**Background**

Small chip lines and wafer reclaimers wet-clean wafers in cassettes. Before the next step every wafer must be rinsed and dried without new particles, water marks or static charge. Our customers run 150 mm and 200 mm wafers side by side and are short of cleanroom floor. They need a dual spin rinse dryer: two independent chambers in one cabinet, one for each wafer size. Each spins a full cassette under deionized water, then dries it in nitrogen.

**Goals**

- At least 300 wafers an hour from both chambers together.
- Spin speeds of at least 2,000 rpm for 150 mm wafers and 1,800 rpm for 200 mm.
- Wafers touch no metal and leave dry and free of static.
- A standing operator loads both chambers: centres of the openings 750 to 1,550 mm above the floor.
- One chamber can be taken out for repair without disturbing the other.
- Factory cost below €20,000 at 60 machines a year.

**Constraints**

- At most 550 mm wide, 950 deep and 2,150 high, doors shut; at most 240 kg dry. It is rolled into place by hand.
- Standard 25-slot cassettes (SEMI E1).
- One 230 V, 16 A single-phase socket.
- Deionized water at 1.7 to 2.1 bar, at most 8 l/min per chamber; nitrogen at 2.1 to 2.4 bar, at most 170 l/min per chamber. Both arrive in 3/8 inch tube.
- Plant drain: 40 mm pipe. Exhaust duct: 38.1 mm.
- A door stays locked while its rotor turns, also when power or gas fails.
- A leak inside the cabinet, an emergency stop or a power cut shuts the water off.

We build wet-process equipment. We have machining, plastics fabrication, sheet metal, welding and electronics assembly in house. Regular suppliers do casting, forging, moulding, extrusion, grinding, heat treatment, electropolishing and painting.

---

## What spinning a cassette asks for

A full 200 mm cassette weighs 1.36 + 25 x 0.053 = 2.7 kg. At 1,800 rpm the wafer's edge sees 188.5² x 0.1 = 3,550 m/s², about 360 g.

I set the wafers 3 mm off the spin axis, toward the cassette's feet, so that the spin seats them in their slots. This beats gravity only above √(9.7/0.003) = 57 rad/s, or 540 rpm. A 500 rpm rinse is slower, so a wafer can drop back once a turn. Two retaining rods with PTFE sleeves, 1.3 mm from the wafers' edges, catch it.

The offset has a price. A cassette without wafers lacks 1.33 kg at 3 mm, which makes 174 N of rotating force at 2,000 rpm. The spinning parts must therefore float.

Recipe: 60 s rinse, 10 s purge, 120 s spin and 240 s dry, with 80 s for handling. That is 510 s for 50 wafers, or about 350 an hour.

## Two chambers on one narrow footprint

| Choice | Taken | Alternative | Why it loses |
|---|---|---|---|
| Arrangement | one above the other, 562 mm apart up the slope | side by side | two bowls 322 across need 644 mm; the limit is 550 |
| Spin axis | rises 10° toward the door | vertical | loads from above, which stacking blocks |
| | | level | the bowl floor has no fall; 10° gives 49 mm over 280 |
| Bowls | one size, 310 bore | a smaller one for 150 mm | a second set of bowl, door and window pieces |
| Drive | motor on the rotor's shaft | belt | a second shaft and a wearing belt per chamber |
| Shaft seal | magnetic fluid | rubber lip | rubs at 5.3 m/s on a 36 mm sleeve at 2,800 rpm |
| Door seal | inflatable | pressed gasket | the latch must supply the squeeze |
| Stopping upright | heart cam and roller | positioning drive | dearer drive, and its motor must stay live with the door open |

The cost aim decides the common bowl: tray, bowl, door, motor and valve panel are the same at both levels. Inside the chambers only the rotors, the tray spouts, the leak switches' leads and some hoses and tubes differ. The 296 mm upper rotor clears the bowl by 7 mm; the 250 mm lower one by 30, more than it needs.

## A bowl that may sway, a cabinet that may not

Bowl, motor, face plate and door float together on four rubber isolators. The door seals against a bowl that moves with it, and the front panel leaves a 3.5 mm gap all round. Rubber snubbers meet the walls of their 24 mm pockets at 2 mm of sway. A balance switch, set 1.2 mm from its post with 0.3 mm of pretravel, trips at 1.5.

The seal on the window's rim clears the bore by 1.5 mm until nitrogen swells it, so it doesn't rub as the door closes. A spring shoots the lock pin 8 mm into the door's keeper, and gas withdraws it; loss of either supply leaves the door locked. The keeper's eye is blind: 1.5 mm of the slot behind it shows in the door's gap, and a bent wire could push the pin back out of a through hole. Door, balance and lock switches enable the motor in series.

## Drive and upright stop

One 370 W motor type serves both rotors: 370/293 = 1.26 N m at 2,800 rpm below, and 370/209 = 1.77 N m at 2,000 rpm above. The rotor sits on a 1:5 taper and is held by one bolt.

To stop upright, a 147 N cylinder works a lever: 147 x 100/70 = 210 N at the roller. The cam rises 13.5 mm in half a turn, so the roller turns it with 210 x 13.5/π = 0.9 N m. Within about 1° of the cam's peak it has less, and may fail to turn it; the controller must then lift the roller, turn the rotor on and try again. When lifted, it clears the cam by 3.4 mm.

## Water, gas and leaks

Eight 1.4 mm nozzles rinse. Eight 0.8 mm gas nozzles dry, with a sixth of the gas passing two 5 kV ionizer needles. In the drying line a 0.05 µm filter sits after the last valve and the heater.

The normally closed inlet valve gets its pilot current through the leak pan's float switch, so a wet pan, an emergency stop or a power cut closes it. Each drain has its own trap with a 46 mm water seal, which keeps the chambers from breathing into each other.

## Materials and processes for 60 a year

At this volume tooling hardly pays; among the made pieces only the rear seal needs a mould.

| Pieces | Material | Process | What it asks of the shape |
|---|---|---|---|
| Frame | 304, 25 mm tube, flat bar, angle | saw, drill, TIG weld | straight lengths, plain mitres |
| Trays, valve panels, shelves | 304 sheet | laser, bend | one thickness, open flanges |
| Cabinet panels, doors, drain boxes | PP | rout; boxes hot-gas welded | flat sheet, rebates, grooves |
| Bowls | 316L | laser, roll, turn, weld, electropolish | seal seat and motor lugs cut after welding, in one set-up |
| Rotors | 316L | laser, saw, turn, weld | balanced when complete |
| Manifolds, ionizer bodies | PVDF | mill | straight drilled galleries |
| Windows | acrylic | turn, polish | round |
| Retaining sleeves | PTFE | turn | shrunk on rods |
| Rear seals | FKM | compression mould | simple parting |
| Shafts, spacers, cams | 17-4PH | turn, mill, age, grind | reliefs beside ground shaft seats |
| Motor mounts, housings, levers | 6061 | mill, turn | fits bored together |
| Electrical cases | 5052 | laser, bend | pressed-in nuts and studs |
| Circuit boards | FR4 | board assembly | plugs at the edges |

Bought: motor kits and drives, bearings, seal cartridges, inflatable seals, valves, filters, cylinders, heaters, switches, tubing, drain fittings and castors.

## Building it from the inside out

1. Weld the frame; fit castors, feet, floor and power box.
2. Fit the drains and leak pans.
3. Complete each chamber on its tray: valves, bowl, motor, tubes, rotor, door.
4. Slide both trays in from the front. Two studs stop and hold each rear edge; two bolts hold each front.
5. Fit controllers and service plates; plumb and wire.
6. Close the panels; test leaks, earthing, interlocks and vibration.

## Check against the brief

- **Size:** met as drawn; 480 x 835 x 1,950 mm over the drain boxes, of 550 x 950 x 2,150. The service plates' outer faces lie 758 mm from the front, so the water valves that are to move outside must fit into 950 - 758 = 192 mm.
- **Mass:** estimated at 190 to 210 kg; to be weighed. On a level floor each castor carries about 50 kg. On an uneven one two opposite castors may take nearly everything, about 100 kg each, or 240/2 = 120 kg at the brief's mass limit. Castors rated for 80 kg would be overloaded there, so these are rated for 130, and their load is met. Tipping has to be worked out: with the wheels turned inward the cabinet stands only 2 x (191 - 20) = 342 mm wide. The castors' 63 mm wheels are 28 mm wide; larger ones would raise the cabinet and come too near the rear feet.
- **Loading height:** met; 840 and 1,394 mm, within 750 to 1,550.
- **Output:** about 350 an hour on the recipe above; to be tested.
- **Speed:** drives are set for 2,800 and 2,000 rpm; air drag to be tested.
- **No metal on wafers:** met; they touch the PFA cassette and PTFE sleeves.
- **Dry, free of static:** to be tested, as are water marks and new particles; a rinse above 540 rpm would keep the wafers from knocking on the sleeves.
- **Taking one chamber out:** not met; the other stays in place, but both stand still while the rear middle cover is off, because its switch cuts the power. Each chamber needs its own contactor and switched rear cover. Fixed guards must part the two, yet let the exhaust air through, and must cover the lower one's controller, drive and relays, which stay live behind the upper cover; the guards' path past drains and cables has to be worked out. The 400 mm tray passes between posts 406 apart, and the drains stay. A chamber weighs an estimated 55 kg and has two lifting eyes.
- **Socket:** met; 2 x (370 + 375 + 290 + 60) = 2,190 W without motor and drive losses, 9.5 A at unity power factor, and 12.7 A of the 16 if the drives draw twice their motors' current.
- **Water and nitrogen:** about 6.5 and 140 l/min per chamber against 8 and 170, estimated; to be tested. At 2.1 bar the water nozzles could pass 8 x 1.2 x √(2.1/2) = 9.8 l/min, so the losses ahead of them must be worked out, or smaller ones fitted.
- **Cassettes and plant connections:** met by the rotor guides, 3/8 inch unions, 40 mm drain socket and 38.1 mm exhaust socket, except for the drain boxes' vent pipes, where the bowls' nitrogen leaves: they still need a duct to the exhaust.
- **Locked door:** met as drawn for a failure; it stays locked without power or gas. A release for a key beside the handle would open it while the rotor runs down, so there is none. Only gas withdraws the pin, through a pilot valve without manual override; after a failure the wafers wait for the supplies. The interlocks are to be tested. While both supplies hold, only the relay board keeps gas from the lock; its valve needs a standstill relay.
- **Water shut-off:** met for an emergency stop and a power cut. For leaks it is met only in part: water that reaches tray or pan closes the inlet valve, but a leaking drain joint behind the trays drips on the floor panel unnoticed. The tube from bulkhead to valve always stays under pressure; its joints lie over pan and tray. The floor panel needs a rim and, for each chamber, a float switch in series with the leak pan's. The inlet valves and the return lines' check valves must move outside, onto the bulkheads. The ways of the inlet valves' pilot hoses and of the new switches' leads have to be worked out.
- **Cost:** not costed, so €20,000 isn't shown; parts and hours must be priced before release. Common chambers, cut stock and the near absence of moulds serve it.

Trade-offs I accept:

- Each rotor is balanced with its full cassette. Run empty, it should trip the balance switch below 600 rpm; the door would sway an estimated 2.3 mm if the snubbers didn't stop it at 2.
- The welded frame varies, so panel holes are drilled after welding and washers pack out the shelves.

## Open points

Not yet in the model that follows, and all holding up its release:

- floor leaks and live inlet tubes
- separate power for each chamber
- standstill relays for the door locks
- ducts for the drain boxes' vents
- gas flow switches that cut the heaters: if gas fails, a heater's sheath may reach an estimated 290 °C before its cut-out opens

design.py (build123d, millimetres) builds the pieces and their assembly, and ends with product, the parts list, where each made piece names the folder of its shop programs. Its other words: bodies: what moves as one, the first standing still; joins: how the copies of a body hold; joints: a tree, each at 0 in the pose drawn; after: joints that move first; loose: taken away before the rest moves; stops: copies that meet at the end of a range; loops: pins that close a linkage; order: each copy with the way it comes from, and how far; show: about six seconds of the product at work; yearly: how many are made in a year; spec: the ratings, loads, sizes and flows of such a product; drives: what moves each axis; tools: tool points with their payload; harnesses: wires and cables with their ends, holds and runs, cut to length. Part 1 of 9:

FILE: design.py
"""Stacked dual spin rinse dryer: a chamber for 200 mm wafers above one for 150 mm wafers."""

from math import asin, atan, cos, degrees, radians, sin, sqrt, tan

from build123d import *


PX, NX, PY, NY, PZ, NZ = (1, 0, 0), (-1, 0, 0), (0, 1, 0), (0, -1, 0), (0, 0, 1), (0, 0, -1)
SIDES = (-1, 1)
UP, DOWN = (Align.CENTER, Align.CENTER, Align.MIN), (Align.CENTER, Align.CENTER, Align.MAX)


def aim(point, way):
    """A place whose z axis points that way."""
    return Location(Plane(origin=point, x_dir=PY if abs(Vector(way).X) > 0.9 else PX, z_dir=way))


def polar(radius, angle):
    return radius * cos(radians(angle)), radius * sin(radians(angle))


def circle_of(count, diameter, z=0, start=0, way=PZ):
    return [aim((*polar(diameter / 2, start + 360 * i / count), z), way) for i in range(count)]


# ---- Fastenings ----
CLEAR = {3: 3.4, 4: 4.5, 5: 5.5, 6: 6.6, 8: 9}
CAP_HEAD = {3: (5.5, 2.5), 4: (7, 3), 5: (8.5, 4), 6: (10, 5), 8: (13, 6)}  # ISO 4762: head, key
COUNTERBORE, SINK_RATIO = {3: 6, 4: 8, 5: 10, 6: 13}, 2.24
M5, G_1_8, G_1_4, G_3_4 = (5, 0.8), (9.73, 0.907), (13.16, 1.337), (26.44, 1.814)  # port threads, ISO 261 and ISO 228: major diameter, pitch
PORT_RINGS, RING_SEAT = {M5: (4.8, 1), G_1_8: (9.5, 1), G_1_4: (13, 1.5), G_3_4: (26, 1.5)}, 0.8  # their O-rings, stretched on the stud: bore, cord; a groove's depth in cords
UNC_5_16, REED_THREAD = (7.94, 1.411), (8, 1)
LEAD_IN, CORNER_R, M6_RELIEF, DRIVER_SLOT = 0.5, 4, (4.6, 2), (1, 2)
CLINCH = {3: (4.2, 6.3, 1.5), 4: (5.4, 7.9, 2), 6: (8.7, 11, 4)}  # self-clinching nuts: hole, body, height
LOCK_NUT, INSERT = {6: (10, 5.2, 1.8), 8: (13, 6.8, 2.4)}, (5, 4, 6)  # ISO 7040: flats, height, collar; knurled insert: hole, thread, length
TOOTHED_WASHER, EYE_BOLT = {4: (8, 4.3, 0.5), 6: (11, 6.4, 0.7)}, (36, 20, 6, 13)  # DIN 6797 A: outside, bore, thickness; DIN 580 M8: ring, eye, collar height, thread
WELD_PLAY = 0.2  # on the diameter of a pipe or ring that is welded into a cut hole
LUG_T, TAB_L, TIE_MOUNT_H = 0.8, 7, 5.5  # ring terminals, blade terminals, tie mounts
SPACER_STUD, SPACER_SOCKET = 6, 10  # hexagon spacers

# ---- Cabinet ----
WIDTH, DEPTH, HEIGHT = 480, 762, 1950
SKIRT_Z, KNEE_Z, TILT, SLOPE_LENGTH = 95, 547, 10, 1138
NECK_Y, NECK_Z = SLOPE_LENGTH * sin(radians(TILT)), KNEE_Z + SLOPE_LENGTH * cos(radians(TILT))
FRONT_T, SIDE_T, COVER_T, EDGE_R, SEAM = 25, 12, 6, 3, 0.5
INNER_X = WIDTH / 2 - SIDE_T
SLOPE = Pos(0, 0, KNEE_Z) * Rot(90 - TILT, 0, 0)  # x right, y up the slope, z out of the front
BASE_FACE, HEAD_FACE = Pos(0, 0, SKIRT_Z) * Rot(90, 0, 0), Pos(0, NECK_Y, NECK_Z) * Rot(90, 0, 0)
BASE_H, HEAD_H, PANEL_SEAM = KNEE_Z - SKIRT_Z, HEIGHT - NECK_Z, 563
BASE_SCREWS, SLOPE_SCREWS, HEAD_SCREWS = (52, BASE_H - 52), (52, 508, 616, SLOPE_LENGTH - 52), (41, HEAD_H - 41)
PANEL_SINK, WASHER = 8.5, (12, 6.4, 1.6)

# ---- Frame ----
TUBE, CORNER_MITRE, TUBE_WALL = 25, 45, 2.5
RIVET_NUT, RIVET_NUT_NECK = (9, 12), 4  # M6, with a flush head: body, and its length without thread
POST_X, CROSS_LENGTH = INNER_X - TUBE / 2, 2 * (INNER_X - TUBE)
FRAME_BACK, FRAME_Z, FRAME_TOP = 746, 88, HEIGHT - SIDE_T
DECK_Z = FRAME_Z + TUBE
FRONT_POST_Y, REAR_POST_Y = FRONT_T + TUBE / 2, FRAME_BACK - TUBE / 2
HEAD_POST_Y = NECK_Y + FRONT_POST_Y
MITRE_DROP = FRONT_POST_Y * tan(radians(TILT / 2))
SIDE_RAIL_Z, SIDE_SCREW_Y = (573, 1014, 1455), (249, 714)
SIDE_RAIL_T = 6  # flat bars, so that the cables pass outside the modules' way
SIDE_RAIL_Y = [(z - KNEE_Z) * tan(radians(TILT)) + (FRONT_T + TUBE) / cos(radians(TILT)) for z in SIDE_RAIL_Z]
TOP_SCREW_Y = (290, 680)
FLOOR_RAIL_Y, FLOOR_SCREW_X = (FRONT_POST_Y, 385, REAR_POST_Y), 110
KNEE_RAIL_Z, CLIP_RAIL_Z = 460, 984
TRACK, TRACK_T, TRACK_V, TRACK_W, TRACK_LENGTHS = 30, 3, -258, -32, (712, 612)
CASTOR_X, CASTOR_Y, CASTOR_PLATE, STEM_D, STEM_L = 191, (82, 660), (60, 80, 8), 12, 20
ANCHOR_D, ANCHOR_PITCH = 8, 62  # each castor plate is tapped twice for the site's floor bracket
WHEEL_D, WHEEL_B, WHEEL_TRAIL, CASTOR_H = 63, 28, 20, FRAME_Z - CASTOR_PLATE[2]
FOOT_D, FOOT_H, FOOT_BUSH_D, FOOT_BUSH_DROP = 50, 28, 18, 2

# ---- Cable ladders: one in each side wall, with a lane for each cable ----
LADDER_T, LADDER_B, LADDER_Y, LADDER_Z, LANE_PITCH = 2, 140, 632.5, (450, FRAME_TOP - TUBE), 15
LADDER_X = INNER_X - SIDE_RAIL_T - LADDER_T / 2
LANE_Y, RUNG_Z = [LADDER_Y + LANE_PITCH * (i - 3.5) for i in range(8)], range(480, 1761, 128)
LADDER_STUD_Z, TIE_SLOT, STILE_B, RUNG_B = 462, (12, 5), 13, 28
FRAME_EARTH = aim((-LADDER_X + LADDER_T / 2, LADDER_Y, LADDER_STUD_Z), PX)

# ---- Chambers: u (x) right, v (y) up the slope and w (z) outward, from the middle of the door's face ----
AXIS_X, LOWER_S, CHAMBER_PITCH = -12, 298, 562
CHAMBERS = [SLOPE * Pos(AXIS_X, LOWER_S + k * CHAMBER_PITCH) for k in (0, 1)]
MID_U = -AXIS_X

# ---- Door ----
DOOR_HALF, DOOR_TOP, DOOR_BOTTOM, DOOR_T, DOOR_GAP = 175.5, 188, -218, 20, 3.5
TOP_CUT, BOTTOM_CUT, DOOR_CORNER, NOTCH_R = 99, (125, 119), 11, 4.5
VIEW_D, VIEW_EDGE_R, WINDOW_SINK, WINDOW_TAP = 195, 2, 4.5, 12.5
WINDOW_SCREWS = circle_of(6, 276)
HINGE_U, HINGE_W, HINGE_PIN_D = DOOR_HALF - DOOR_T / 2, -DOOR_T / 2, 8
BLOCK_B, BLOCK_H, BLOCK_GAP, BLOCK_SCREW_U, BLOCK_SCREW_PITCH, BLOCK_SINK = 36, 54, 2, 150, 33, 6.5
BLOCK_V = (DOOR_BOTTOM + BLOCK_H / 2, DOOR_TOP - BLOCK_H / 2)
KNUCKLE_V = (DOOR_BOTTOM + BLOCK_H + BLOCK_GAP, DOOR_TOP - BLOCK_H - BLOCK_GAP)
PIN_REACH, PIN_FIT, PIN_GROOVE, PIN_COLLAR, JAM_NUT_D, JAM_NUT_SINK = 20, 0.08, (14, 6.4, 1.4), (14, 1.5), 15, 22  # groove: from, diameter, width
PIN_BORE, PIN_TAIL, PIN_SHOULDER = PIN_REACH + 4, BLOCK_GAP + BLOCK_H - JAM_NUT_SINK + 10, (11, 1)
HANDLE, HANDLE_T = (20, 148, 22), 3
HANDLE_SCREWS, HANDLE_TAP = [aim((-DOOR_HALF, s * 40, -DOOR_T / 2), NX) for s in SIDES], 24
KEEPER_U, KEEPER_V, KEEPER_SCREW_V, KEEPER_TAP = -165, 65, 12, 16
KEEPER_FOOT, TONGUE_T, KEEPER_EYE, TONGUE_END, RAMP_L, RAMP_ANGLE = (12, 36, 4), 10, 8, 23, 16, 30
DOOR_SWITCH, MAGNET, MAGNET_CAP, REED_L = (-168, -65), (6, 3), (6, 1.5), 27  # a samarium-cobalt magnet under a welded cap
MAGNET_SEAT = (MAGNET[0] + WELD_PLAY, MAGNET[1] + MAGNET_CAP[1])
SEAL_FEED_ANGLE, SEAL_FEED_R = 35, 136  # the seal's gas passes from door to window here
SEAL_FEED, SEAL_INLET, SEAL_FITTING = polar(SEAL_FEED_R, SEAL_FEED_ANGLE), (HINGE_U, BLOCK_V[1]), (10, 16, 4)  # fitting: flats, height, thread
SEAL_ADAPTOR, M5_PORT_DEPTH, PUSH_IN_BORE = (22, 28, 4.5), 6, 2.5  # it carries the switch that proves the seal's pressure at the door: side, height, thread
ADAPTOR_BRANCH = aim((0, SEAL_ADAPTOR[0] / 2, SEAL_ADAPTOR[1] / 2), PY)
BLOCK_RING, FACE_RING, PIN_RING = (11, 1.5), (4, 1.5), (PIN_GROOVE[1], 1)
BLOCK_RING_SEAT, FACE_RING_SEAT = [(bore + 2 * cord, RING_SEAT * cord) for bore, cord in (BLOCK_RING, FACE_RING)]
GAS_WAY_D, FEED_HOLE_D, GAS_WAY_PLUG = 4, 3, (5, 7)  # a welded plug closes the cross drilling
BOWL_R, WINDOW_R, WINDOW_T, RIM_T, WINDOW_BACK_R = 155, 152.5, 19, 11, 128  # the window's back is coned, so that the rotor passes the open door
SEAL_B, SEAL_ROOT_R, SEAL_CROWN_R, SEAL_WALL, SEAL_STEM, STEM_HOLE = 9, 146, BOWL_R - 1.5, 1, (4.5, 8), 4
SEAL_Z, BOSS_R, BOSS_H = -SEAL_B / 2, VIEW_D / 2 - 0.5, DOOR_T - VIEW_EDGE_R
SEAL_SOCKET = Rot(0, 0, SEAL_FEED_ANGLE) * aim((SEAL_ROOT_R, 0, SEAL_Z), PX)
WINDOW_PROFILE = [(0, -WINDOW_T), (WINDOW_BACK_R, -WINDOW_T), (WINDOW_R, -RIM_T), (WINDOW_R, -SEAL_B), (SEAL_ROOT_R, -SEAL_B), (SEAL_ROOT_R, 0), (BOSS_R, 0), (BOSS_R, BOSS_H), (0, BOSS_H)]
FACE_W, FACE_T, FACE_LAP, KEEPER_SLOT = -26.5, 5, 11, (20, 14, 2)
SNUBBER, SNUBBERS, SNUBBER_POCKET = (20, 10), [(-140, 172), (200, -150)], (24, 14)  # in pockets of the front panel, they stop the door's sway at 2
FRONT_EYE, REAR_EYE_U = (-50, 212), 25  # a module's centre of gravity lies under the line between its two lifting eyes
DOOR_SWING, STAY_V, STAY_R, STAY_B, STAY_T, STAY_FOOT = 108, -185, 54, 15, 10, (106, 12)  # a quadrant stay stops the open door; foot: reach, height
STAY_PIN, STAY_PIN_FIT, STAY_TAP, STAY_SLOT_U, STAY_SLOT = (6, 24), 0.03, 16.5, HINGE_U - 75, (71, 14, 2)
STAY_ANGLE = DOOR_SWING + degrees(asin((HINGE_W - FACE_W + FACE_T + STAY_PIN[0] / 2) / STAY_R))
STAY = Location(Plane((HINGE_U, STAY_V, HINGE_W), NX, NY))  # from the hinge: x along the door, y rearward
STAY_SCREWS = [aim((x, DOOR_T / 2 + STAY_FOOT[1], 0), PY) for x in (79, 99)]

# ---- Buttons and controller fronts ----
BUTTON_HOLE, BUTTON_LAND, BUTTON_POCKET, BUTTON_TRAVEL, STOP_TRAVEL = 22.3, 5, 40, 3, 4  # IEC 60947-5-1 size D22
BUTTON_U, STOP_V, START_V = -164, -162, -214
BUTTON_L = 44
BUTTON_TABS = aim((0, 0, -BUTTON_L - TAB_L), NZ)
HEAD_BUTTON_X, EMERGENCY_Z, POWER_ON_Z = 175, 1883, 1736
CONTROLLER_X, CONTROLLER_Z, CONTROLLER_WINDOW, CONTROLLER_RECESS, CONTROLLER_EDGE_R = -38, (1722, 1850), (324, 46, 6.5), 10, 4
CONTROLLERS = [Pos(CONTROLLER_X, NECK_Y + CONTROLLER_RECESS, z) for z in CONTROLLER_Z]
FASCIA = Rot(90, 0, 0)  # a controller's face: y up, z toward the operator
BEZEL, BEZEL_SCREW_X = (330, 56, 3), 153
OVERLAY, OVERLAY_X = (259, 41, 0.5), 12
KEYPAD_T = 1
KEY_SWITCH, KEY_SWITCH_D, ROCKER_X, ROCKER = (-103, 9), 12, -133, (18, 30)
DISPLAYS = [(-21.5, 20), (0, 20), (31.5, 40), (73.5, 41), (115.5, 40)]  # middle, width: recipe, step, speed, time, resistivity
DISPLAY_Y, DISPLAY_H = 5.5, 19.5
LAMP_Y, LAMP, LAMP_PITCH = -12.5, (13, 9), 14.5
LAMP_X = [first + i * LAMP_PITCH for first, count in ((-107, 5), (-28, 12)) for i in range(count)]
SELECT_KEYS, SELECT_KEY = [(-63.5, 12), (-63.5, 0)], (40, 8.5)
TAIL_AT, TAIL_SLOT, ROCKER_L, KEY_SWITCH_L = (-63.5, 5), (16, 4), 34, 26  # the keypad's tail passes through this slot

# ---- Rear: x and z from the middle of a service plate's lower edge, y from its outer face ----
PLATE, PLATE_Z, PLATE_PITCH = (455, 12, 305), 430, CHAMBER_PITCH / cos(radians(TILT))
REARS = [Pos(0, FRAME_BACK + PLATE[1], PLATE_Z + k * PLATE_PITCH) for k in (0, 1)]
COVER_B, COVER_LAP, COVER_LIFT, COVER_PLAY = 450, 6, 10, 0.6
STUD_Z = (145, PLATE_Z + PLATE[2] / 2, PLATE_Z + PLATE_PITCH + PLATE[2] / 2)
FINGER_D, FINGER_Z = 32, 956
EXHAUST_X, EXHAUST_Z, EXHAUST_D, EXHAUST_BORE, EXHAUST_NECK, EXHAUST_LENGTH = -128, 1583, 55, 38.1, 48, 72  # 1-1/2 inch duct
EXHAUST_CHAMFER = 1.5
COVER_SCREW_Z, COVER_SWITCH_X, COVER_SWITCH_NOSE = 1880, 180, TUBE - 2  # lifting the middle cover out opens the emergency stop loop
BULKHEAD_X, BULKHEAD_Z, BULKHEAD_D, BULKHEAD_REACH, BULKHEAD_H = 169, (279, 237, 195), 14, 36, 24  # water, nitrogen, return
BOX_X, BOX_Z, BOX, BOX_T, BOX_EDGE_R = 33, 26, (188, 77, 186), 6, 2
PROBE_WALL, PROBE_THREAD, WEIR_X, WEIR_H = 12, 14, 40, 56
BOX_STEP, BOX_PLAY = 2, 0.2  # grooves and rebates locate the walls for welding
BOX_MIDDLE_Z, WEIR_Z, BOX_INSIDE = BOX_Z + BOX[2] / 2, BOX_Z + BOX_T + (WEIR_H - BOX_STEP) / 2, (BOX[0] - BOX_T - PROBE_WALL, BOX[2] - 2 * BOX_T)
BOX_SEAT, SIDE_WALL_L = aim((BOX_X, 0, BOX_MIDDLE_Z), PY), BOX_INSIDE[1] + 2 * BOX_STEP
WALL_SPANS, WEIR_SPAN = [(-BOX[0] / 2, PROBE_WALL - BOX[0] / 2), (BOX[0] / 2 - BOX_T, BOX[0] / 2)], (WEIR_X - BOX_X - BOX_PLAY, WEIR_X - BOX_X + BOX_T + BOX_PLAY)
VENT_X, VENT_Y, VENT_D, VENT_BORE, VENT_H = -28, 45, 21.3, 15.8, 56  # 1/2 inch pipe
PROBE_AT, PROBE_LENGTH, CABLE_HOLE = (BOX_X - BOX[0] / 2, 47, 69), 57, (-147, 87)
HOSE_D, HOSE_BORE, STUB_D, DRAIN_V, DRAIN_BEND_Y = 41.3, 31.75, 32, -179, 690  # 1-5/8 x 1-1/4 inch hose on 32 mm pipe
DRAIN_MOUTH = (CHAMBERS[0] * Pos(0, DRAIN_V)).position
INLET_Z = DRAIN_MOUTH.Z - (DRAIN_BEND_Y - DRAIN_MOUTH.Y) * tan(radians(TILT)) - PLATE_Z
TUBING_D, TUBING_BORE, TUBING_GRIP, TUBING_BEND = 9.53, 6.35, 12, 25  # 3/8 inch tube

# ---- Drain stack: two welded units, each with a trap, a clip, and a ring socket for its box ----
PIPE_D, PIPE_WALL, SOCKET_D, SOCKET_DEPTH, FITTING_REACH = 40, 2, 50, 20, 40
FITTING_STEP, PIPE_STOP = 82, FITTING_REACH - SOCKET_DEPTH
SOCKET_PLAY, DRAIN_RING, DRAIN_GROOVE, DRAIN_RING_Z = 0.4, (39.5, 3), (45, 4), -6  # ring sockets
FITTING_MOUTHS = [aim(Vector(way) * FITTING_REACH, way) for way in (PX, PZ, NZ)]  # an elbow has the first two
STACK_X, STACK_Y, STACK_FOOT_Z, TRAP_Z = -66, 680, 244, 320
OUTLET_X, OUTLET_Z = STACK_X + 2 * FITTING_STEP, 55
BRANCH_Z, TRAP_DROP = TRAP_Z + FITTING_STEP, PLATE_Z + OUTLET_Z - TRAP_Z
UNION_D, UNION_Y, UNION_LENGTH = 66, 725, 42
UNION_MOUTHS = [Pos(0, 0, UNION_LENGTH), aim((0, 0, 0), NZ)]
RISER_X = STACK_X + FITTING_STEP
TRAP_ELBOWS = [(RISER_X, BRANCH_Z, NX, NZ), (RISER_X, TRAP_Z, PX, PZ), (OUTLET_X, TRAP_Z, NX, PZ)]  # x, z, the ways of both sockets; the water seal is 46 deep
TRAP_NIPPLES = [(STACK_X, BRANCH_Z, PX), (RISER_X, TRAP_Z, PZ), (RISER_X, TRAP_Z, PX)]
CLIP_B, CLIP_REACH, CLIP_TAP, CLIP_ACCESS_D, COLLAR_L = 16, FRAME_BACK - TUBE - STACK_Y, 13, 11, 12
OUTLET_RAIL_Y, OUTLET_RAIL_Z = STACK_Y - CLIP_REACH - TUBE / 2, BRANCH_Z + FITTING_REACH + CLIP_B / 2 + 2  # its clip lies between the tee and a collar
LEAK_PAN, PAN_WALL, PAN_FLOOR, PAN_CORNER, PAN_AT = (72, 102, 25), 4, 8, 11, (162, 14, 427)  # under the bulkheads and the tray's spout; it drains into the trap
PAN_BEND_D, PAN_BEND_LEGS, PAN_OUTLET_X, PAN_UPSTAND = 25, (46, 52), 157, 7  # the outlet stands proud, so that the float stays up until the pan is wiped dry
PAN_BRANCH_Z = PAN_AT[2] + PAN_FLOOR + PAN_UPSTAND - PAN_BEND_LEGS[1]
DUCKBILL, DUCKBILL_WALL = (8, 26, 17), 1  # a dry trap in the outlet keeps the bowl's damp gas out of the cabinet: collar, length, width of the lips
LEAK_SWITCH, LEAK_PEG, PEG_RIB, PEG_GRIP, LEAK_SEAT = (25, 22), (8, 5), 0.6, 0.2, Pos(-16, 30, PAN_FLOOR)  # its ribbed peg is pressed into a blind hole
LEAK_SWITCH_AT = Pos(*PAN_AT) * LEAK_SEAT

# ---- Tray and bowl ----
TRAY_B, TRAY_T, TRAY_RIM, TRAY_W, TRAY_BOLT_X, TRAY_BOLT_W = 400, 3, 22, (-22, -550), 183, -70  # unbolted, the module draws out forward, and the drains stay
TRAY_V = TRACK_V + TRAY_T
DRIP_GROOVE, DRIP_GROOVE_DEPTH = (TRAY_B + 10, TRAY_RIM + 8, 7), 6  # the tray reaches into the front panel's back, and catches what runs down panel or face plate
TRAY_STUD_W, STUD_HOLE, STUD_NECK, STUD_HEAD, STUD_PLAY = -539, 8, 10, (18, 3), 0.3  # the tray's rear edge slides under two studs, which stop it, locate it and hold it down
STUD_SLOTS, TRAY_BOLT_HOLE = (STUD_NECK + STUD_PLAY, STUD_NECK + 2), 7  # the wider slot takes up the welded frame's width
DAM_W, DAM_H = -526, TRAY_RIM - TRAY_T  # a dam leads all water in the tray to a spout, which ends over the leak pan
SPOUT_X, SPOUT_B, SPOUT_T, SPOUT_LENGTHS = 151, 40, 2, (135, 36)
ISOLATOR, ISOLATOR_U, ISOLATOR_TAP = (30, 20), 125, 20
SADDLE_W, SADDLE_B, SADDLE_T, SADDLE_TOP, SADDLE_FOOT, CHANNEL_GAP = -90, 290, 3, -105, 45, (6, 4)
CRADLE_V = TRAY_V + ISOLATOR[1]
RING_R, RING_H, SHELL_T, BACK_W, BACK_T = 161, 28, 2, -300, 5
SHELL_W, SHELL_R = -DOOR_T - RING_H, BOWL_R + SHELL_T
SHELL_L = SHELL_W - BACK_W
RING_INSIDE, RING_OUTSIDE = [(BOWL_R + 1, 0), (BOWL_R, -2), (BOWL_R, -RING_H)], [(RING_R, -RING_H), (RING_R, -LEAD_IN), (RING_R - LEAD_IN, 0)]
STUB_LENGTH, STUB_WALL, HOSE_W, SPIGOT_LENGTH = 62, 1.5, -341, 24
CHANNEL_B, CHANNEL_V = 54, (DRAIN_V - STUB_D / 2 + STUB_WALL - SHELL_T, -153)  # its floor is level with the stub's bore, so that the bowl runs dry
LUG_D, LUG_H, LUG_CIRCLE, SEAL_BORE = 25, 13, 200, 56
LUG_SPIGOT, LUG_SEAT = (13.9, 3), (14, 4)  # the lugs centre the bowl on the shaft: their spigots and the seal's seat are cut in one set-up, after welding
SEAL_LAND, SEAL_LEAD_IN = (72, 0.5), 1
SEAL_W = BACK_W - BACK_T + SEAL_LAND[1]
MOUNT_W, MOUNT_T, MOUNT_HALF, MOUNT_CORNER = BACK_W - BACK_T - LUG_H, 20, 90, 15
MOUNT_TOE, MOUNT_ARCH = (ISOLATOR_U + 18, CRADLE_V + 35), (130, 115, 40)  # the arch spans the drain: width, height, radius
ISOLATOR_W = (SADDLE_W - 26, MOUNT_W - MOUNT_T / 2)
ISOLATORS = [aim((s * ISOLATOR_U, TRAY_V, w), PY) for w in ISOLATOR_W for s in SIDES]
BLANKET, BLANKET_W, BLANKET_TABS_W = (152, 197, 1.5), -178, -255
THERMOSTAT_W = [BLANKET_W + s * 40 for s in SIDES]
LOCK_BODY, LOCK_STROKE, LOCK_V = (32, 50, 20), 10, KEEPER_V + 13  # its spring shoots the pin, so the door stays locked when power or gas fails
LOCK_W, CYLINDER_SINK = FACE_W - FACE_T - LOCK_BODY[2] / 2, 4
LOCK = Pos(KEEPER_U, LOCK_V, LOCK_W)
LOCK_SWITCH, LOCK_SWITCH_SEAT = (7, 24, 6), aim((4, 28, -LOCK_BODY[2] / 2), NZ)  # the piston's magnet closes it only with the pin right home
LOCK_SWITCH_AT = LOCK * LOCK_SWITCH_SEAT
SWITCH_RAIL, SWITCH_SCREW_Y = (3, 4.6, 1.5, 32), 8.5  # its own set screw clamps it on the cylinder's dovetail rail: neck, head, height, length
LOCK_ROD_D, LOCK_NOSE, LOCK_ROOT = 6, 16, LOCK_BODY[1] - 9 - LOCK_STROKE  # the rod ends inside the cylinder, so that only gas withdraws the pin
BALANCE_SWITCH, BALANCE_GAP, PLUNGER = (16, 30, 12), 1.2, (5, 4)  # the post trips it at 1.5 of sway, which a rotor without its cassette reaches under 600 rpm
BALANCE_SWITCH_AT = aim((MID_U - CROSS_LENGTH / 2 + BALANCE_GAP + PLUNGER[1] + BALANCE_SWITCH[0] / 2, 175, FACE_W - FACE_T), NZ)
BALANCE_SCREWS = [Pos(0, s * 10, BALANCE_SWITCH[2]) for s in SIDES]

# ---- Manifolds: on a pad, y runs rearward and z away from the bowl ----
PAD_B, PAD_T, PAD_TAP, PAD_R, PAD_W, GASKET_T, GASKET_SET = 32, 12, 9, 166.5, -176, 2, 1.7  # gaskets of 30 Shore A
MANIFOLD_L, IONIZER_L, MANIFOLD_H, GALLERY_Z, GALLERY_D, BRANCH_Y, NEEDLE_BORE = 228, 110, 28, 15, 10, 78, 7
PAD_ANGLES, PAD_LENGTHS, PAD_BORE = (30, -30, 0), (MANIFOLD_L, MANIFOLD_L, IONIZER_L), 15  # clockwise from the top
WATER_PAD, GAS_PAD, IONIZER_PAD = [Rot(0, 0, -angle) * aim((0, PAD_R, PAD_W), PY) for angle in PAD_ANGLES]
WATER_MANIFOLD, GAS_MANIFOLD, IONIZER = [pad * Pos(0, 0, GASKET_SET) for pad in (WATER_PAD, GAS_PAD, IONIZER_PAD)]
NOZZLE_Y, EMITTER_Y = [26 * (i - 3.5) for i in range(8)], (-22, 22)
MANIFOLD_SCREWS = [(s * 11, y) for s in SIDES for y in (-104, 0, 104)]
IONIZER_SCREWS = [(s * 11, y) for s in SIDES for y in (-45, 45)]
LONG_PAD, SHORT_PAD = (MANIFOLD_L, NOZZLE_Y, MANIFOLD_SCREWS), (IONIZER_L, EMITTER_Y, IONIZER_SCREWS)
PORT_THREAD, PORT_DEPTH, PORT_HEX, CONNECTOR_L, ELBOW_H, ELBOW_L, CHECK_VALVE_L = 7, 12, 19, 22, 17, 34, 62
FINAL_FILTER = (32, 70)  # screwed into the gas manifold, after every valve and the heater
IONIZER_GALLERY_L = IONIZER_L / 2 - EMITTER_Y[0] + 8
LINER, NEEDLE = (PAD_BORE - 0.4, GASKET_SET + PAD_T), (1.5, 38, 6)  # the body's spigots line the pad's bores, and the points stand in the bowl; needle: diameter, shank, point
NOZZLE_BORE, GAS_NOZZLE_BORE, IONIZER_ORIFICE = 1.4, 0.8, 1  # 6.5 l/min of water; 140 l/min of nitrogen, a sixth of it through the ionizer
CHECK_ORIFICE = 2.5  # it meters the gas that blows the water manifold out, so that door seal and pilots keep their pressure

# ---- Drive: z from the back of the motor mount ----
MOTOR_W = MOUNT_W - MOUNT_T
MOTOR = Pos(0, 0, MOTOR_W)
FRONT_BEARING, REAR_BEARING = (30, 40.2, 62, 16), (25, 33.6, 52, 15)  # 6206 and 6205: bore, inner ring, outside, width
MOTOR_D, MOTOR_L, MOTOR_FLANGE, MOTOR_PILOT, FLANGE_CIRCLE, CAP_CIRCLE, CAP_T = 120, 106, (150, 10), (100, 5), 136, 110, 14
STATOR, STATOR_Z, MAGNETS, MAGNETS_Z = (100, 56, 55), -28, (54.5, 32, 40), -35
WAVE_SPRING, WAVES, WAVE_T, WINDING_D, LEAD_Z = (51.5, 42, 2), 3, 0.5, 84, -91
STATOR_TEETH, MOTOR_POLES = 12, 8
LEAD_R = (WINDING_D + STATOR[0]) / 4
LEAD_OUT = aim((0, LEAD_R, LEAD_Z - 5.5), PX)  # the leads leave the stator along its end ring
SOCKET_FLAT, SOCKET_FLANGE, SOCKET_HOLE = (30, 2), (25.7, 3), 16  # flat on the housing: length, depth; M17 square flange: side, thickness
SOCKET_SCREWS = [Pos(a * 9.9, b * 9.9) for a in SIDES for b in SIDES]
MOTOR_SOCKET, MOTOR_SOCKET_H = aim((0, MOTOR_D / 2 - SOCKET_FLAT[1], LEAD_Z), PY), 25
SPACER_Z = 3
FRONT_BEARING_Z, REAR_BEARING_Z = SPACER_Z - FRONT_BEARING[3], WAVE_SPRING[2] - MOTOR_L - CAP_T
NOSE_Z, SPACER_D, TAPER_D, TAPER_L, DRIVE_PIN_R = 46, 36, 24, 30, 13.6  # taper 1:5
CARTRIDGE, CARTRIDGE_CIRCLE, CARTRIDGE_TAP, CAP_TAP = (96, 10), 82, 12, 15  # the seal cartridge is screwed to the motor, and comes off with it
POSITIONER_Z, POSITIONER_T, POSITIONER_BORE, POSITIONER_EAR = -MOTOR_L - CAP_T, 6, 30, (60, 24)
CAM_Z, CAM_HUB, CAM_B, CAM_L, CAM_BORE, CAM_R = POSITIONER_Z - POSITIONER_T - 4, (34, 15), 10, 28, 20, (20.5, 34)
CAM_SCREW_Z, CAM_KEY, KEYWAY = -9, (6, 6, 18), (3.5, 2.8)  # DIN 6885: depths in shaft and hub
SEAT_FIT, UNDERCUT, PIN_SLOT, BOLT_TAP = 0.01, (2, 0.3), (2.6, 5), 25  # bearing seats k5; width and depth of the grinding reliefs, and of the drive pin's slot
SHAFT = [(FRONT_BEARING[0] + SEAT_FIT, FRONT_BEARING_Z), (SPACER_D, MAGNETS_Z), (MAGNETS[1] - 0.04, REAR_BEARING_Z + REAR_BEARING[3]),
         (REAR_BEARING[0] + SEAT_FIT, CAM_Z), (CAM_BORE - 0.03, CAM_Z - CAM_L + 1)]  # from the nose: diameter, and where it ends
SPACER_BORE, SPACER_L = FRONT_BEARING[0] - 0.02, NOSE_Z - SPACER_Z
HOUSING_BORES = [(FRONT_BEARING[2], FRONT_BEARING_Z), (SEAL_BORE, FRONT_BEARING_Z - 5), (STATOR[0] - 6, STATOR_Z), (STATOR[0] + 0.05, -MOTOR_L)]
PILOT_FIT, CAP_SPIGOT, CAP_SEAT, CAP_LIP_D = 0.04, 6, REAR_BEARING[3] + WAVE_SPRING[2] + 0.3, REAR_BEARING[2] - 6
SEAL_FLANGE, SEAL_SET, SEAL_GRIP, SEAL_COLLAR, SEAL_GAP = (68, 3), 2.5, 0.2, (46, 13), 0.5  # the cartridge squeezes the rear seal's flange; its collar clears the spacer
CARTRIDGE_NOSE_Z, PURGE_ROOM, PURGE_ORIFICE = SEAL_W - SEAL_SET - MOTOR_W, (38, 8), 0.4  # 4 l/min of nitrogen sweep the collar's gap toward the bowl
CARTRIDGE_PORT, CARTRIDGE_SPOT = aim((0, 1 - SEAL_FLANGE[0] / 2, CARTRIDGE_NOSE_Z - 6), NY), 14
PURGE_V, PURGE_NOTCH_B = -FLANGE_CIRCLE / 2, 20  # the purge hose passes a notch in the mount and a hole in the motor's flange, and comes out with the motor
RAM_BODY, RAM_ROD_D, RAM_STROKE, RAM_ARM, CLEVIS_PIN = (68, 74, 28), 12, 25, 100, (6, 16)
ROLLER_ARM, ROLLER, ROLLER_STUD, ROLLER_SEAT_V, LEVER_T = 70, (16, 11), (6, 16), 28, 8
LEVER_ANGLE = degrees(atan(RAM_STROKE / 2 / RAM_ARM))
LEVER_Z = POSITIONER_Z - POSITIONER_T - RAM_BODY[2] / 2
PIVOT = (-polar(ROLLER_ARM, LEVER_ANGLE)[0], ROLLER_SEAT_V + polar(ROLLER_ARM, LEVER_ANGLE)[1])
LEVER = MOTOR * Pos(*PIVOT, LEVER_Z) * Rot(0, 0, LEVER_ANGLE)
FOLLOWER = LEVER * aim((ROLLER_ARM, 0, -LEVER_T / 2), NZ)
CLEVIS_DROP, CLEVIS_SLOT, LEVER_B, LEVER_EYE = 27, (3, 6.1), 16, 8
PIVOT_D, PIVOT_HEX, PIVOT_TAIL, CLIP_GROOVE = LEVER_EYE - 0.06, (13, (RAM_BODY[2] - LEVER_T) / 2 - 0.1), 13, (6, 0.75, 1.5)  # DIN 6799: diameter, width, land
RAM_AT = (PIVOT[0] + RAM_ARM, PIVOT[1] + RAM_STROKE / 2 + CLEVIS_DROP)
RAM = MOTOR * Pos(*RAM_AT, LEVER_Z)
DISC_D, DISC_T, DISC_BORE, DISC_CIRCLE, DISC_TAP, DISC_Z = 90, 1, 16, 27, 9, CAM_Z - CAM_L
DISC_SLOTS, DISC_TRACK_R, DISC_SLOT, INDEX_SLOT_B = 30, 40, (6, 2), 5
TACHO_BLOCK, TACHO_BOARD, BOARD_T, BOARD_HOLE = (44, 15, 14), (44, 48), 1.6, 3.2
TACHO_BOARD_SCREWS, TACHO_BLOCK_SCREW_X, TACHO_SENSOR_Y, TACHO_PLUG = [(s * 17, 7) for s in SIDES], 8, 30.5, (-17, 40)
TACHO_Z = DISC_Z - DISC_T / 2 + TACHO_SENSOR_Y
TACHO, TACHO_BLOCK_Y = MOTOR * aim((0, -50, TACHO_Z), PY), TACHO_Z - POSITIONER_Z + POSITIONER_T + TACHO_BLOCK[1]  # y runs rearward, z toward the shaft
GUARD_X, GUARD_Y, GUARD_H, GUARD_GAP, GUARD_INSET, GUARD_LEAD_X = (-82, 66), (-82, 74), 55, 2, 12, -26  # a pan over cam, lever and tacho disc
GUARD, GUARD_NOTCH_B = MOTOR * Pos(0, 0, POSITIONER_Z - POSITIONER_T), 18
GUARD_POSTS = [aim((x - a * GUARD_INSET, y - b * GUARD_INSET, 0), NZ) for a, x in zip(SIDES, GUARD_X) for b, y in zip(SIDES, GUARD_Y)]
POSITIONER_EARS = {"riser": (-104, 33, 180), "crossing": (75, 112, 0), "tacho lead": (-30, -118, -90)}  # they carry tie mounts: x, y, the way they point

# ---- Rotors: z from the front of the back plate ----
ROTOR_W, ROTOR_PLATE_T, ROTOR_RING_T, HOOP_T, ROTOR_D, WAFER_D = -276, 8, 10, 8, (250, 296), (150, 200)
ROTOR = Pos(0, 0, ROTOR_W)
WAFER_OFFSET, WAFER_PLAY, GUIDE_PLAY, STOP_H = 3, 1.3, 0.8, 6
CASSETTE_L, FIRST_SLOT, SLOT_PITCH, SLOT_B, WAFER_T, WAFER_FLAT = (143, 203), 14.53, 4.76, 1.6, 0.675, 57.5  # SEMI E1 and M1
CASSETTE = [(90, 46, 47, 87), (115, 62, 61, 112)]  # from the wafers' centre: flange half width, flange top, foot half width, foot depth
CASSETTE_WALL, CASSETTE_RIB, END_BULGE, END_WALL_V, LABEL_PANEL = 2.5, 8, 8, -60, (60, 60, -14)  # panel: half width, top, lower edge
GUIDE, GUIDE_T, GUIDE_LEAD_IN, ROD_D, TENON_D, SIDE_ROD_V = 15, 3, 2, 10, 6, (20, 37)
GUIDE_NOSE, SIDE_ROD_PLAY = 15, 1.3  # the guides reach out beyond the ring, and line the cassette up before it or a wafer comes to a lug
RETAINER_ANGLE, RETAINER_TAP = 25, 17  # the retaining rods unscrew for new sleeves
SLEEVE_D, SLEEVE_BORE, SLEEVE_NOSE = 12.7, ROD_D - 0.08, (11, 5)  # shrunk on, so that no water stays under them; nose: diameter, length
RING_BALANCE, PLATE_BALANCE = [(3, 9, 90), (2, 7, -90)], [(6, 11, -90), (5, 11, -90)]  # count, diameter, angle: these holes balance the rotor in two planes with a full cassette
BALANCE_INSET, BALANCE_PITCH, RING_MARGIN, LUG_REACH, HOOP_LUG = 13, 8, 24, 11, 9
CASSETTE_GRAMS, WAFER_GRAMS, SLOTS = (710, 1360), (28, 53), 25  # each rotor is trimmed on the balancing machine with its user's cassette
HUB_PILOT, HUB_FLANGE, HUB_BORE, RING_LEAD_IN, TENON_PLAY, STOP_D = 30, (60, 6), 12.5, 0.8, 0.1, 14
DRIVE_PIN, JACK_THREAD, JACK_L = (2.5, 12), (12, 1.75), 15  # with the bolt out, an M12 x 50 screw in the hub bears on the shaft and breaks the taper
HUB_NOSE = MOTOR_W + NOSE_Z - ROTOR_W
HUB_TAPER = [(TAPER_D / 2 + (z - HUB_NOSE) / 10, z) for z in (HUB_NOSE - TAPER_L + 1, -ROTOR_PLATE_T - HUB_FLANGE[1])]  # radius and z of tip and root
BOLT_HEAD, BOLT_L, BOLT_THREAD, BOLT_GROOVE, BOLT_KEY = (16, 10), 52, 20, (13.5, 2, 3), (6, 5)  # groove: diameter, width, from; key: flats, depth
BOLT_RING = (BOLT_GROOVE[0], 1.5)

# ---- Valve panel: the tubes run LINE_H behind its rear face ----
PANEL_W, PANEL_T, PANEL_B, PANEL_TOP, PANEL_FOOT_U = -375, 4, 398, 140, (-60, 60, 135)
PANEL_RIM, PANEL_FOOT, DRAIN_HOLE_D, MOTOR_GAP = 24, 28, 70, 6
MOTOR_HOLE_D = MOTOR_FLANGE[0] + MOTOR_GAP  # the motor is unscrewed and drawn out through it
PANEL_EAR, PANEL_EAR_B = (-127, 180), 28  # it holds the cartridge's leads
PANEL_FEET = [aim((u, TRAY_V + PANEL_T, PANEL_W - 17), PY) for u in PANEL_FOOT_U]
LINE_H, VALVE_HALF, VALVE_SCREW_X, TEE_HALF, LINE_GAP = 25, 38, 19, 32, 8
LINE_W = PANEL_W - LINE_H
WATER_U, REGULATOR_U, GAS_U, HEATER_U = 175, 112, -100, -156
WATER_VALVE_V, REGULATOR_V, FILTER_V, INLET_VALVE_AT = 85, -30, -110, (120, -168)
RETURN_CHECK = (20, 56)  # with the inlet valve, it shuts the plant's water out after a leak, a stop or a power cut
FLOW_SWITCH_V = WATER_VALVE_V - 2 * VALVE_HALF - LINE_GAP
TEE_V = FLOW_SWITCH_V - VALVE_HALF - LINE_GAP - TEE_HALF
RETURN_VALVE_V = TEE_V - TEE_HALF - LINE_GAP - VALVE_HALF
GAS_BLOCK, PILOT_Y, PRESSURE_Y, GAS_BLOCK_SCREW_Y = (30, 140, 40), (-22, -39, -56, -73, -90), -122, (-30, -85)
PURGE_PORT = aim((-GAS_BLOCK[0] / 2, -72, LINE_H), NX)  # to the shaft seal
PILOT_OUTLET, PILOT_HOSE_D, BUSH_HOLE, HOSE_HOLES = (14, 0, 22), 4, 12, ((-80, 104), (125, 122))
PILOT_BASE, PILOT_COIL, PILOT_TAP = (22, 16, 14), (13, 26), 10  # the gas block is the pilot valves' sub-base
PILOT_SCREWS, PILOT_SEATS = [Pos(s * 8, -s * 5) for s in SIDES], [Pos(0, y, GAS_BLOCK[2]) for y in PILOT_Y]
WIRE_HOLES = ((-127, 35), (-48, -145), (150, -28))  # to the blanket, the door switch and the ionizer supply
PURGE_VALVE_V = CONNECTOR_L + LINE_GAP + VALVE_HALF
HEATER_BORE, HEATER_FLOOR, GAS_GALLERY_D, GAS_BLOCK_TAP = 18, 20, 10, 14
WELL_TOP, WELL_D = 10, HEATER_BORE + 0.02  # the well is shrunk in, so that the body and its cut-out follow the element with or without gas
WELL = [(28, 0), (WELL_D, -9), (14, -23), (WELL_D, -100)]  # diameter, and where it ends
FLUTE_B, FLUTE_PITCH, FLUTE_FLOOR = 2.5, 6.5, 6.8  # four pairs of flutes, together as wide as the tube's bore
ELEMENT, ELEMENT_TOP, WELL_DEPTH = (10, 100), 204, 92  # its cold end stands out of the well, and it draws out under the tray above
CANISTER_D, FILTER_HALF, HEATER_L, HEATER_OUT, HEATER_FLAT, HEATER_FLAT_Z, CUT_OUT_Z = 38, 60, 184, 168, 17, 120, 132
OUTLET_SEAT = (24, 1)  # a spot face in the heater's flat
HEATER_OUTLET = aim((HEATER_FLAT - OUTLET_SEAT[1], 0, HEATER_OUT), PX)
FILTER_U = GAS_U + GAS_BLOCK[0] / 2 + CONNECTOR_L + LINE_GAP + FILTER_HALF
HEATER_V = (GAS_MANIFOLD * Pos(0, 0, GALLERY_Z)).position.Y - HEATER_OUT
DRY_VALVE_V = HEATER_V - PURGE_VALVE_V
HEATER = aim((HEATER_U, HEATER_V, LINE_W), PY)
HEATER_BODY = HEATER * Rot(0, 0, 90)  # its outlet faces rearward, as the final filter's mouth does
LOOP_BEND, LOOP_B, LOOP_W = 55, 112, (-535, -455)  # the hot gas crosses to the floating bowl in a slack loop
VALVES = {"Inlet valve": INLET_VALVE_AT, "Water valve": (WATER_U, WATER_VALVE_V), "Flow switch": (WATER_U, FLOW_SWITCH_V), "Return valve": (WATER_U, RETURN_VALVE_V),
          "Regulator": (REGULATOR_U, REGULATOR_V), "Purge valve": (GAS_U, PURGE_VALVE_V), "Dry valve": (HEATER_U, DRY_VALVE_V)}
CLIPS = [(HEATER_U, HEATER_V + 25, 0), (HEATER_U, HEATER_V + 100, 0), (FILTER_U, FILTER_V, 90)]  # u, v, turn
HV_SUPPLY, HV_SUPPLY_AT, PANEL_EARTH = (50, 70, 28), Pos(114, 43, PANEL_W + PANEL_T), aim((88, -200, PANEL_W), NZ)

# ---- A module's sockets, earth strap and tie mounts; a bundle runs along its mount's y ----
BRACKET_U, BRACKET_W, BRACKET_H, BRACKET_T, BRACKET_FOOT = (-118, 98), -480, 38, 2, 24
BRACKET_SCREWS = [aim((u, TRAY_V + BRACKET_T, BRACKET_W + 15), PY) for u in (-105, 85)]
CONTROL_SOCKET, TACHO_SOCKET, HEATER_SOCKET = (40, 10, 16), (13, 10, 16), (12, 12, 22)  # Micro-Fit 2x12 and 2x3, Mini-Fit 2x2: cut-out, depth
MODULE_SOCKETS = {size: aim((u, TRAY_V + 23, BRACKET_W), NZ) for size, u in ((CONTROL_SOCKET, -70), (TACHO_SOCKET, -30), (HEATER_SOCKET, 55))}
TRAY_EARTH, BOWL_EARTH = aim((175, TRAY_V, -170), PY), aim((125, -175, SADDLE_W - SADDLE_T), NZ)

MODULE_TIES = {
    "Valve panel": {name: aim((u, v, PANEL_W), NZ) * Rot(0, 0, turn) for name, u, v, turn in (
        ("purge", -75, -56, 0), ("pilots", -72, -88, 0), ("switches", -66, -178, 0), ("filter left", -38, -84, 90), ("filter right", 45, -84, 90), ("flow", 146, -58, 0),
        ("ear", *PANEL_EAR, 0), ("cartridge", -127, 100, 0), ("heater", -127, -22, 0), ("dry valve", -127, -150, 0), ("floor", -90, -226, 90), ("leak 1", 78, -168, 0))}
    | {"needles": Pos(95, 124, PANEL_W + PANEL_T), "door 3": Pos(-105, -192, PANEL_W + PANEL_T) * Rot(0, 0, -50)},
    "Face plate": {"lock": aim((-175, -5, FACE_W - FACE_T), NZ)},
    "Saddle": {"saddle": aim((-133, -140, SADDLE_W - SADDLE_T), NZ)},
    "Tray": {f"door {i}": aim((-165, TRAY_V, w), PY) for i, w in enumerate((-160, -290), 1)}
    | {name: aim((u, TRAY_V, w), PY) * Rot(0, 0, turn) for name, u, w, turn in (("tray", 5, -418, 90), ("leak 2", 112, -470, 0))},
    "Bowl back": {"blanket": aim((-136, 35, BACK_W - BACK_T), NZ) * Rot(0, 0, 90)},
    "Positioner plate": {name: MOTOR * Pos(u, v, POSITIONER_Z) * Rot(0, 0, 90) for name, u, v in (("hoses", -40, 97), ("crossing", *POSITIONER_EARS["crossing"][:2]), ("inlet", *POSITIONER_EARS["tacho lead"][:2]))}
    | {name: GUARD * aim((*POSITIONER_EARS[name][:2], 0), NZ) for name in ("riser", "tacho lead")} | {"ram": GUARD * aim((-38, 98, 0), NZ) * Rot(0, 0, 70)}}
TRACK_TIES = {f"track {i}": aim((MID_U - CROSS_LENGTH / 2, TRACK_V - TRACK / 2, w), NX) for i, w in enumerate((-200, -315, -430), 1)}

# ---- Electrics: x, y, z from the middle of a bezel's face, or of the power box's lower front edge ----
CASE, SHEET_T, CASE_LIP, LID_SCREW_INSET = (320, 250, 60), 2, 20, (25, 13)
AIR_SLOT, AIR_SLOTS, AIR_SLOT_PITCH = (28, 3), 12, 12
SHELF_B, SHELF_RIM, SHELF_WINDOW, SHELF_WINDOW_Y = CROSS_LENGTH - 2 * WASHER[2], 24, (230, 170, 12), 140  # washers, as many as it takes, pack it out to the welded posts
CASE_AT = Pos(0, BEZEL[2], -CASE[2] / 2)
CASE_FEET = [(s * 135, y) for s in SIDES for y in (70, 195)]
SHELF_SCREW_Z = [z - CASE[2] / 2 - 15 for z in CONTROLLER_Z]
LIGHT_OPENINGS = [(52, DISPLAY_Y, 170, 21), (52, LAMP_Y, 174, LAMP[1]), (-78, LAMP_Y, 72, LAMP[1])]
STANDOFF_L = 12
DISPLAY_BOARD, DISPLAY_BOARD_X, DISPLAY_POSTS = (268, 44), 16, [(-86, 8), (-40, 8), (145, 13), (145, -13)]
MAIN_BOARD, LOGIC_BOARD_AT, RELAY_BOARD_AT = (104, 90), (8, 202), (-102, 202)
MAIN_BOARD_HOLES = [(s * 47, y) for s in SIDES for y in (-40, 22)]
PLUG_WINDOW, PLUG_WINDOW_Z = (88, 17), 19.5  # the plugs reach each board's rear edge through the wall
LOGIC_HEADERS, RELAY_HEADERS = {6: -30, 10: 30}, {24: 12, 4: -28}  # Micro-Fit 43045: pins, place along that edge
LOGIC_SUPPLY, VALVE_SUPPLY = (40, 70, 26), (40, 91, 28)
SUPPLIES = {LOGIC_SUPPLY: Pos(52, 112, SHEET_T) * Rot(0, 0, 90), VALVE_SUPPLY: Pos(-68, 112, SHEET_T) * Rot(0, 0, -90)}
FUSE_X, FUSE_L, FUSE_HOLE, GLAND_HOLE = (76, 98), 30, 12.2, 16.2
INLET, OUTLET = (15.5, 15.5, 24), (12, 16, 22)  # Mega-Fit 2x2 and Mini-Fit 2x3, which latch against the shaking: cut-out, depth
CASE_SOCKETS = {size: aim((x, CASE[1], CASE[2] / 2), PY) for size, x in ((INLET, 142), (OUTLET, 118))}
CASE_EARTHS = [Pos(146, 160, SHEET_T), Pos(90, 160, SHEET_T)]
CASE_TIES = {name: Pos(x, y, SHEET_T) * Rot(0, 0, turn) for name, x, y, turn in (("left", -75, 66, 90), ("right", 70, 66, 90), ("rear", 122, 135, 0))}
SUPPLY_TIES = {"display lead": Pos(-44, 112, SHEET_T + VALVE_SUPPLY[2])}
DRIVE, HEATER_RELAY = (150, 110, 58), (40, 45, 23)
SHELF_UNITS = [(DRIVE, Pos(0, 440) * Rot(0, 0, 90)), (HEATER_RELAY, Pos(137, 385)), (HEATER_RELAY, Pos(200, 385))]
SHELF_TIES = {name: Pos(x, y) * Rot(0, 0, turn) for name, x, y, turn in (
    ("mains", 95, 355, 0), ("heaters", 98, 424, -20), ("anchor", 182, 450, 90), ("relays", 75, 318, 90), ("bowl relay", 165, 312, 90), ("commands", 68, 342, -30),
    ("probe 1", -106, 432, 35), ("probe 2", -60, 338, 60), ("buttons", -148, 322, 25))}
POWER_BOX, POWER_RISE = (260, 280, 110), 15  # it stands on spacers, clear of a wet floor
POWER_AT = (-60, 215, DECK_Z + COVER_T + POWER_RISE)
POWER_FEET = [Pos(s * 110, y) for s in SIDES for y in (40, 230)]
DIN_Y, DIN_LENGTH, DIN_SCREW_X, GLAND_X, GLAND_Z, EARTH_AT = 130, 250, 118, (95, -14, -46, -110, -78), 35, (90, 180)
BREAKER, CONTACTOR, SAFETY_SUPPLY, TERMINALS = (36, 85, 70), (45, 77, 82), (18, 90, 58), (78, 48, 40)
PLUG, TERMINAL_COUNT = (36, 56), 15
BREAKER_X, CONTACTOR_X, SAFETY_SUPPLY_X, TERMINALS_X = 52, 8, -25.5, -74.5
BREAKER_NOSE, BREAKER_PLAY, BREAKER_RAIL, BREAKER_STAND = 45, 1, (44, 13), (40, 28, 3)  # DIN 43880 nose; rail: length, screws; stand: width, foot, thickness
MAIN_BREAKER_AT = (30, 228, 75)  # the leakage breaker's toggle and test button face the open rear, through the box's wall
MAIN_BREAKER = aim(MAIN_BREAKER_AT, PY) * Rot(0, 0, 90)
STAND_SCREWS = [MAIN_BREAKER * Pos(s * BREAKER_RAIL[1], 0, 1) for s in SIDES] + [aim((MAIN_BREAKER_AT[0] + s * 11, MAIN_BREAKER_AT[1] + 16, 0), NZ) for s in SIDES]
COIL_TIE = Pos(-62, 48, SHEET_T) * Rot(0, 0, 90)
BOX_EARTHS = [Pos(5, 215, SHEET_T), *[aim((x, POWER_BOX[1], 80), PY) for x in (-115, 85)]]  # to the terminal row, the frame and the cover
COVER_EARTH = Pos(85, 225, POWER_BOX[2] + SHEET_T)

# ---- The nets on each plug, from pin 1 ----
SWITCHES, CHAINED = ("DOOR", "GAS_LOW", "LEAK"), ("SEALED", "LOCKED", "FLOW")  # each switch and output has a feed pin; the chained switches are fed from a neighbour
OUTPUTS, KEYS = ("DRY", "PURGE", "LOCK", "SEAL", "RINSE", "UPRIGHT", "IONIZER"), ("NEXT", "BACK", "MORE", "LESS")
CONTROL_PINS, BUTTON_PINS = (*["+24V"] * len(SWITCHES + OUTPUTS), "GND", *CHAINED, *SWITCHES, *OUTPUTS), ("+24V", "+24V", "START", "STOP")
SWITCH_OUT = 4  # IEC 61076-2: the three-pole M5 and M8 plugs have pins 1, 3 and 4, and the contact lies between 1 and 4
TACHO_PINS, PROBE_PINS = ("+5V", "TACHO", "GND"), ("CELL_A", "CELL_B", "NTC", "GND")
SENSOR_PINS = (*TACHO_PINS, "PT1000", "GND")
LINK_PINS = ("GND", "SDA", "SCL", "RESET", "ENABLE_A", "ENABLE_B")
DRIVE_PINS = ("SPEED", "GND", "ENABLE_A", "ENABLE_B", "BRAKE", "FAULT", "+5V", "GAS_HEAT", "+5V", "BOWL_HEAT")
DISPLAY_PINS, KEYPAD_PINS = ("+5V", "GND", "DIN", "CLK", "LOAD", *KEYS, "PROGRAM"), ("GND", *KEYS, "GND")


# ======== Features that many pieces share; each works on the open BuildPart ========

def drill(places, d, depth):
    """Holes that go in against each place's z axis."""
    with Locations(*places):
        Cylinder(d / 2, depth, align=DOWN, mode=Mode.SUBTRACT)


def counterbore(places, size, depth, sink):
    drill(places, CLEAR[size], depth)
    drill(places, COUNTERBORE[size], sink)


def countersink(places, size, depth):
    """For ISO 10642 heads."""
    with Locations(*places):
        CounterSinkHole(CLEAR[size] / 2, SINK_RATIO * size / 2, depth, counter_sink_angle=90)


def turned(profile, mode=Mode.ADD):
    """Revolves (radius, z) points about z."""
    with BuildSketch(Plane.XZ) as section:
        Polygon(*profile, align=None)
    revolve(section.sketch, Axis.Z, mode=mode)


def steps(z, *lengths, mode=Mode.ADD):
    """Cylinders (diameter, length) end to end along z; a negative length runs downward."""
    for d, length in lengths:
        with Locations((0, 0, z + length / 2)):
            Cylinder(d / 2, abs(length), mode=mode)
        z += length
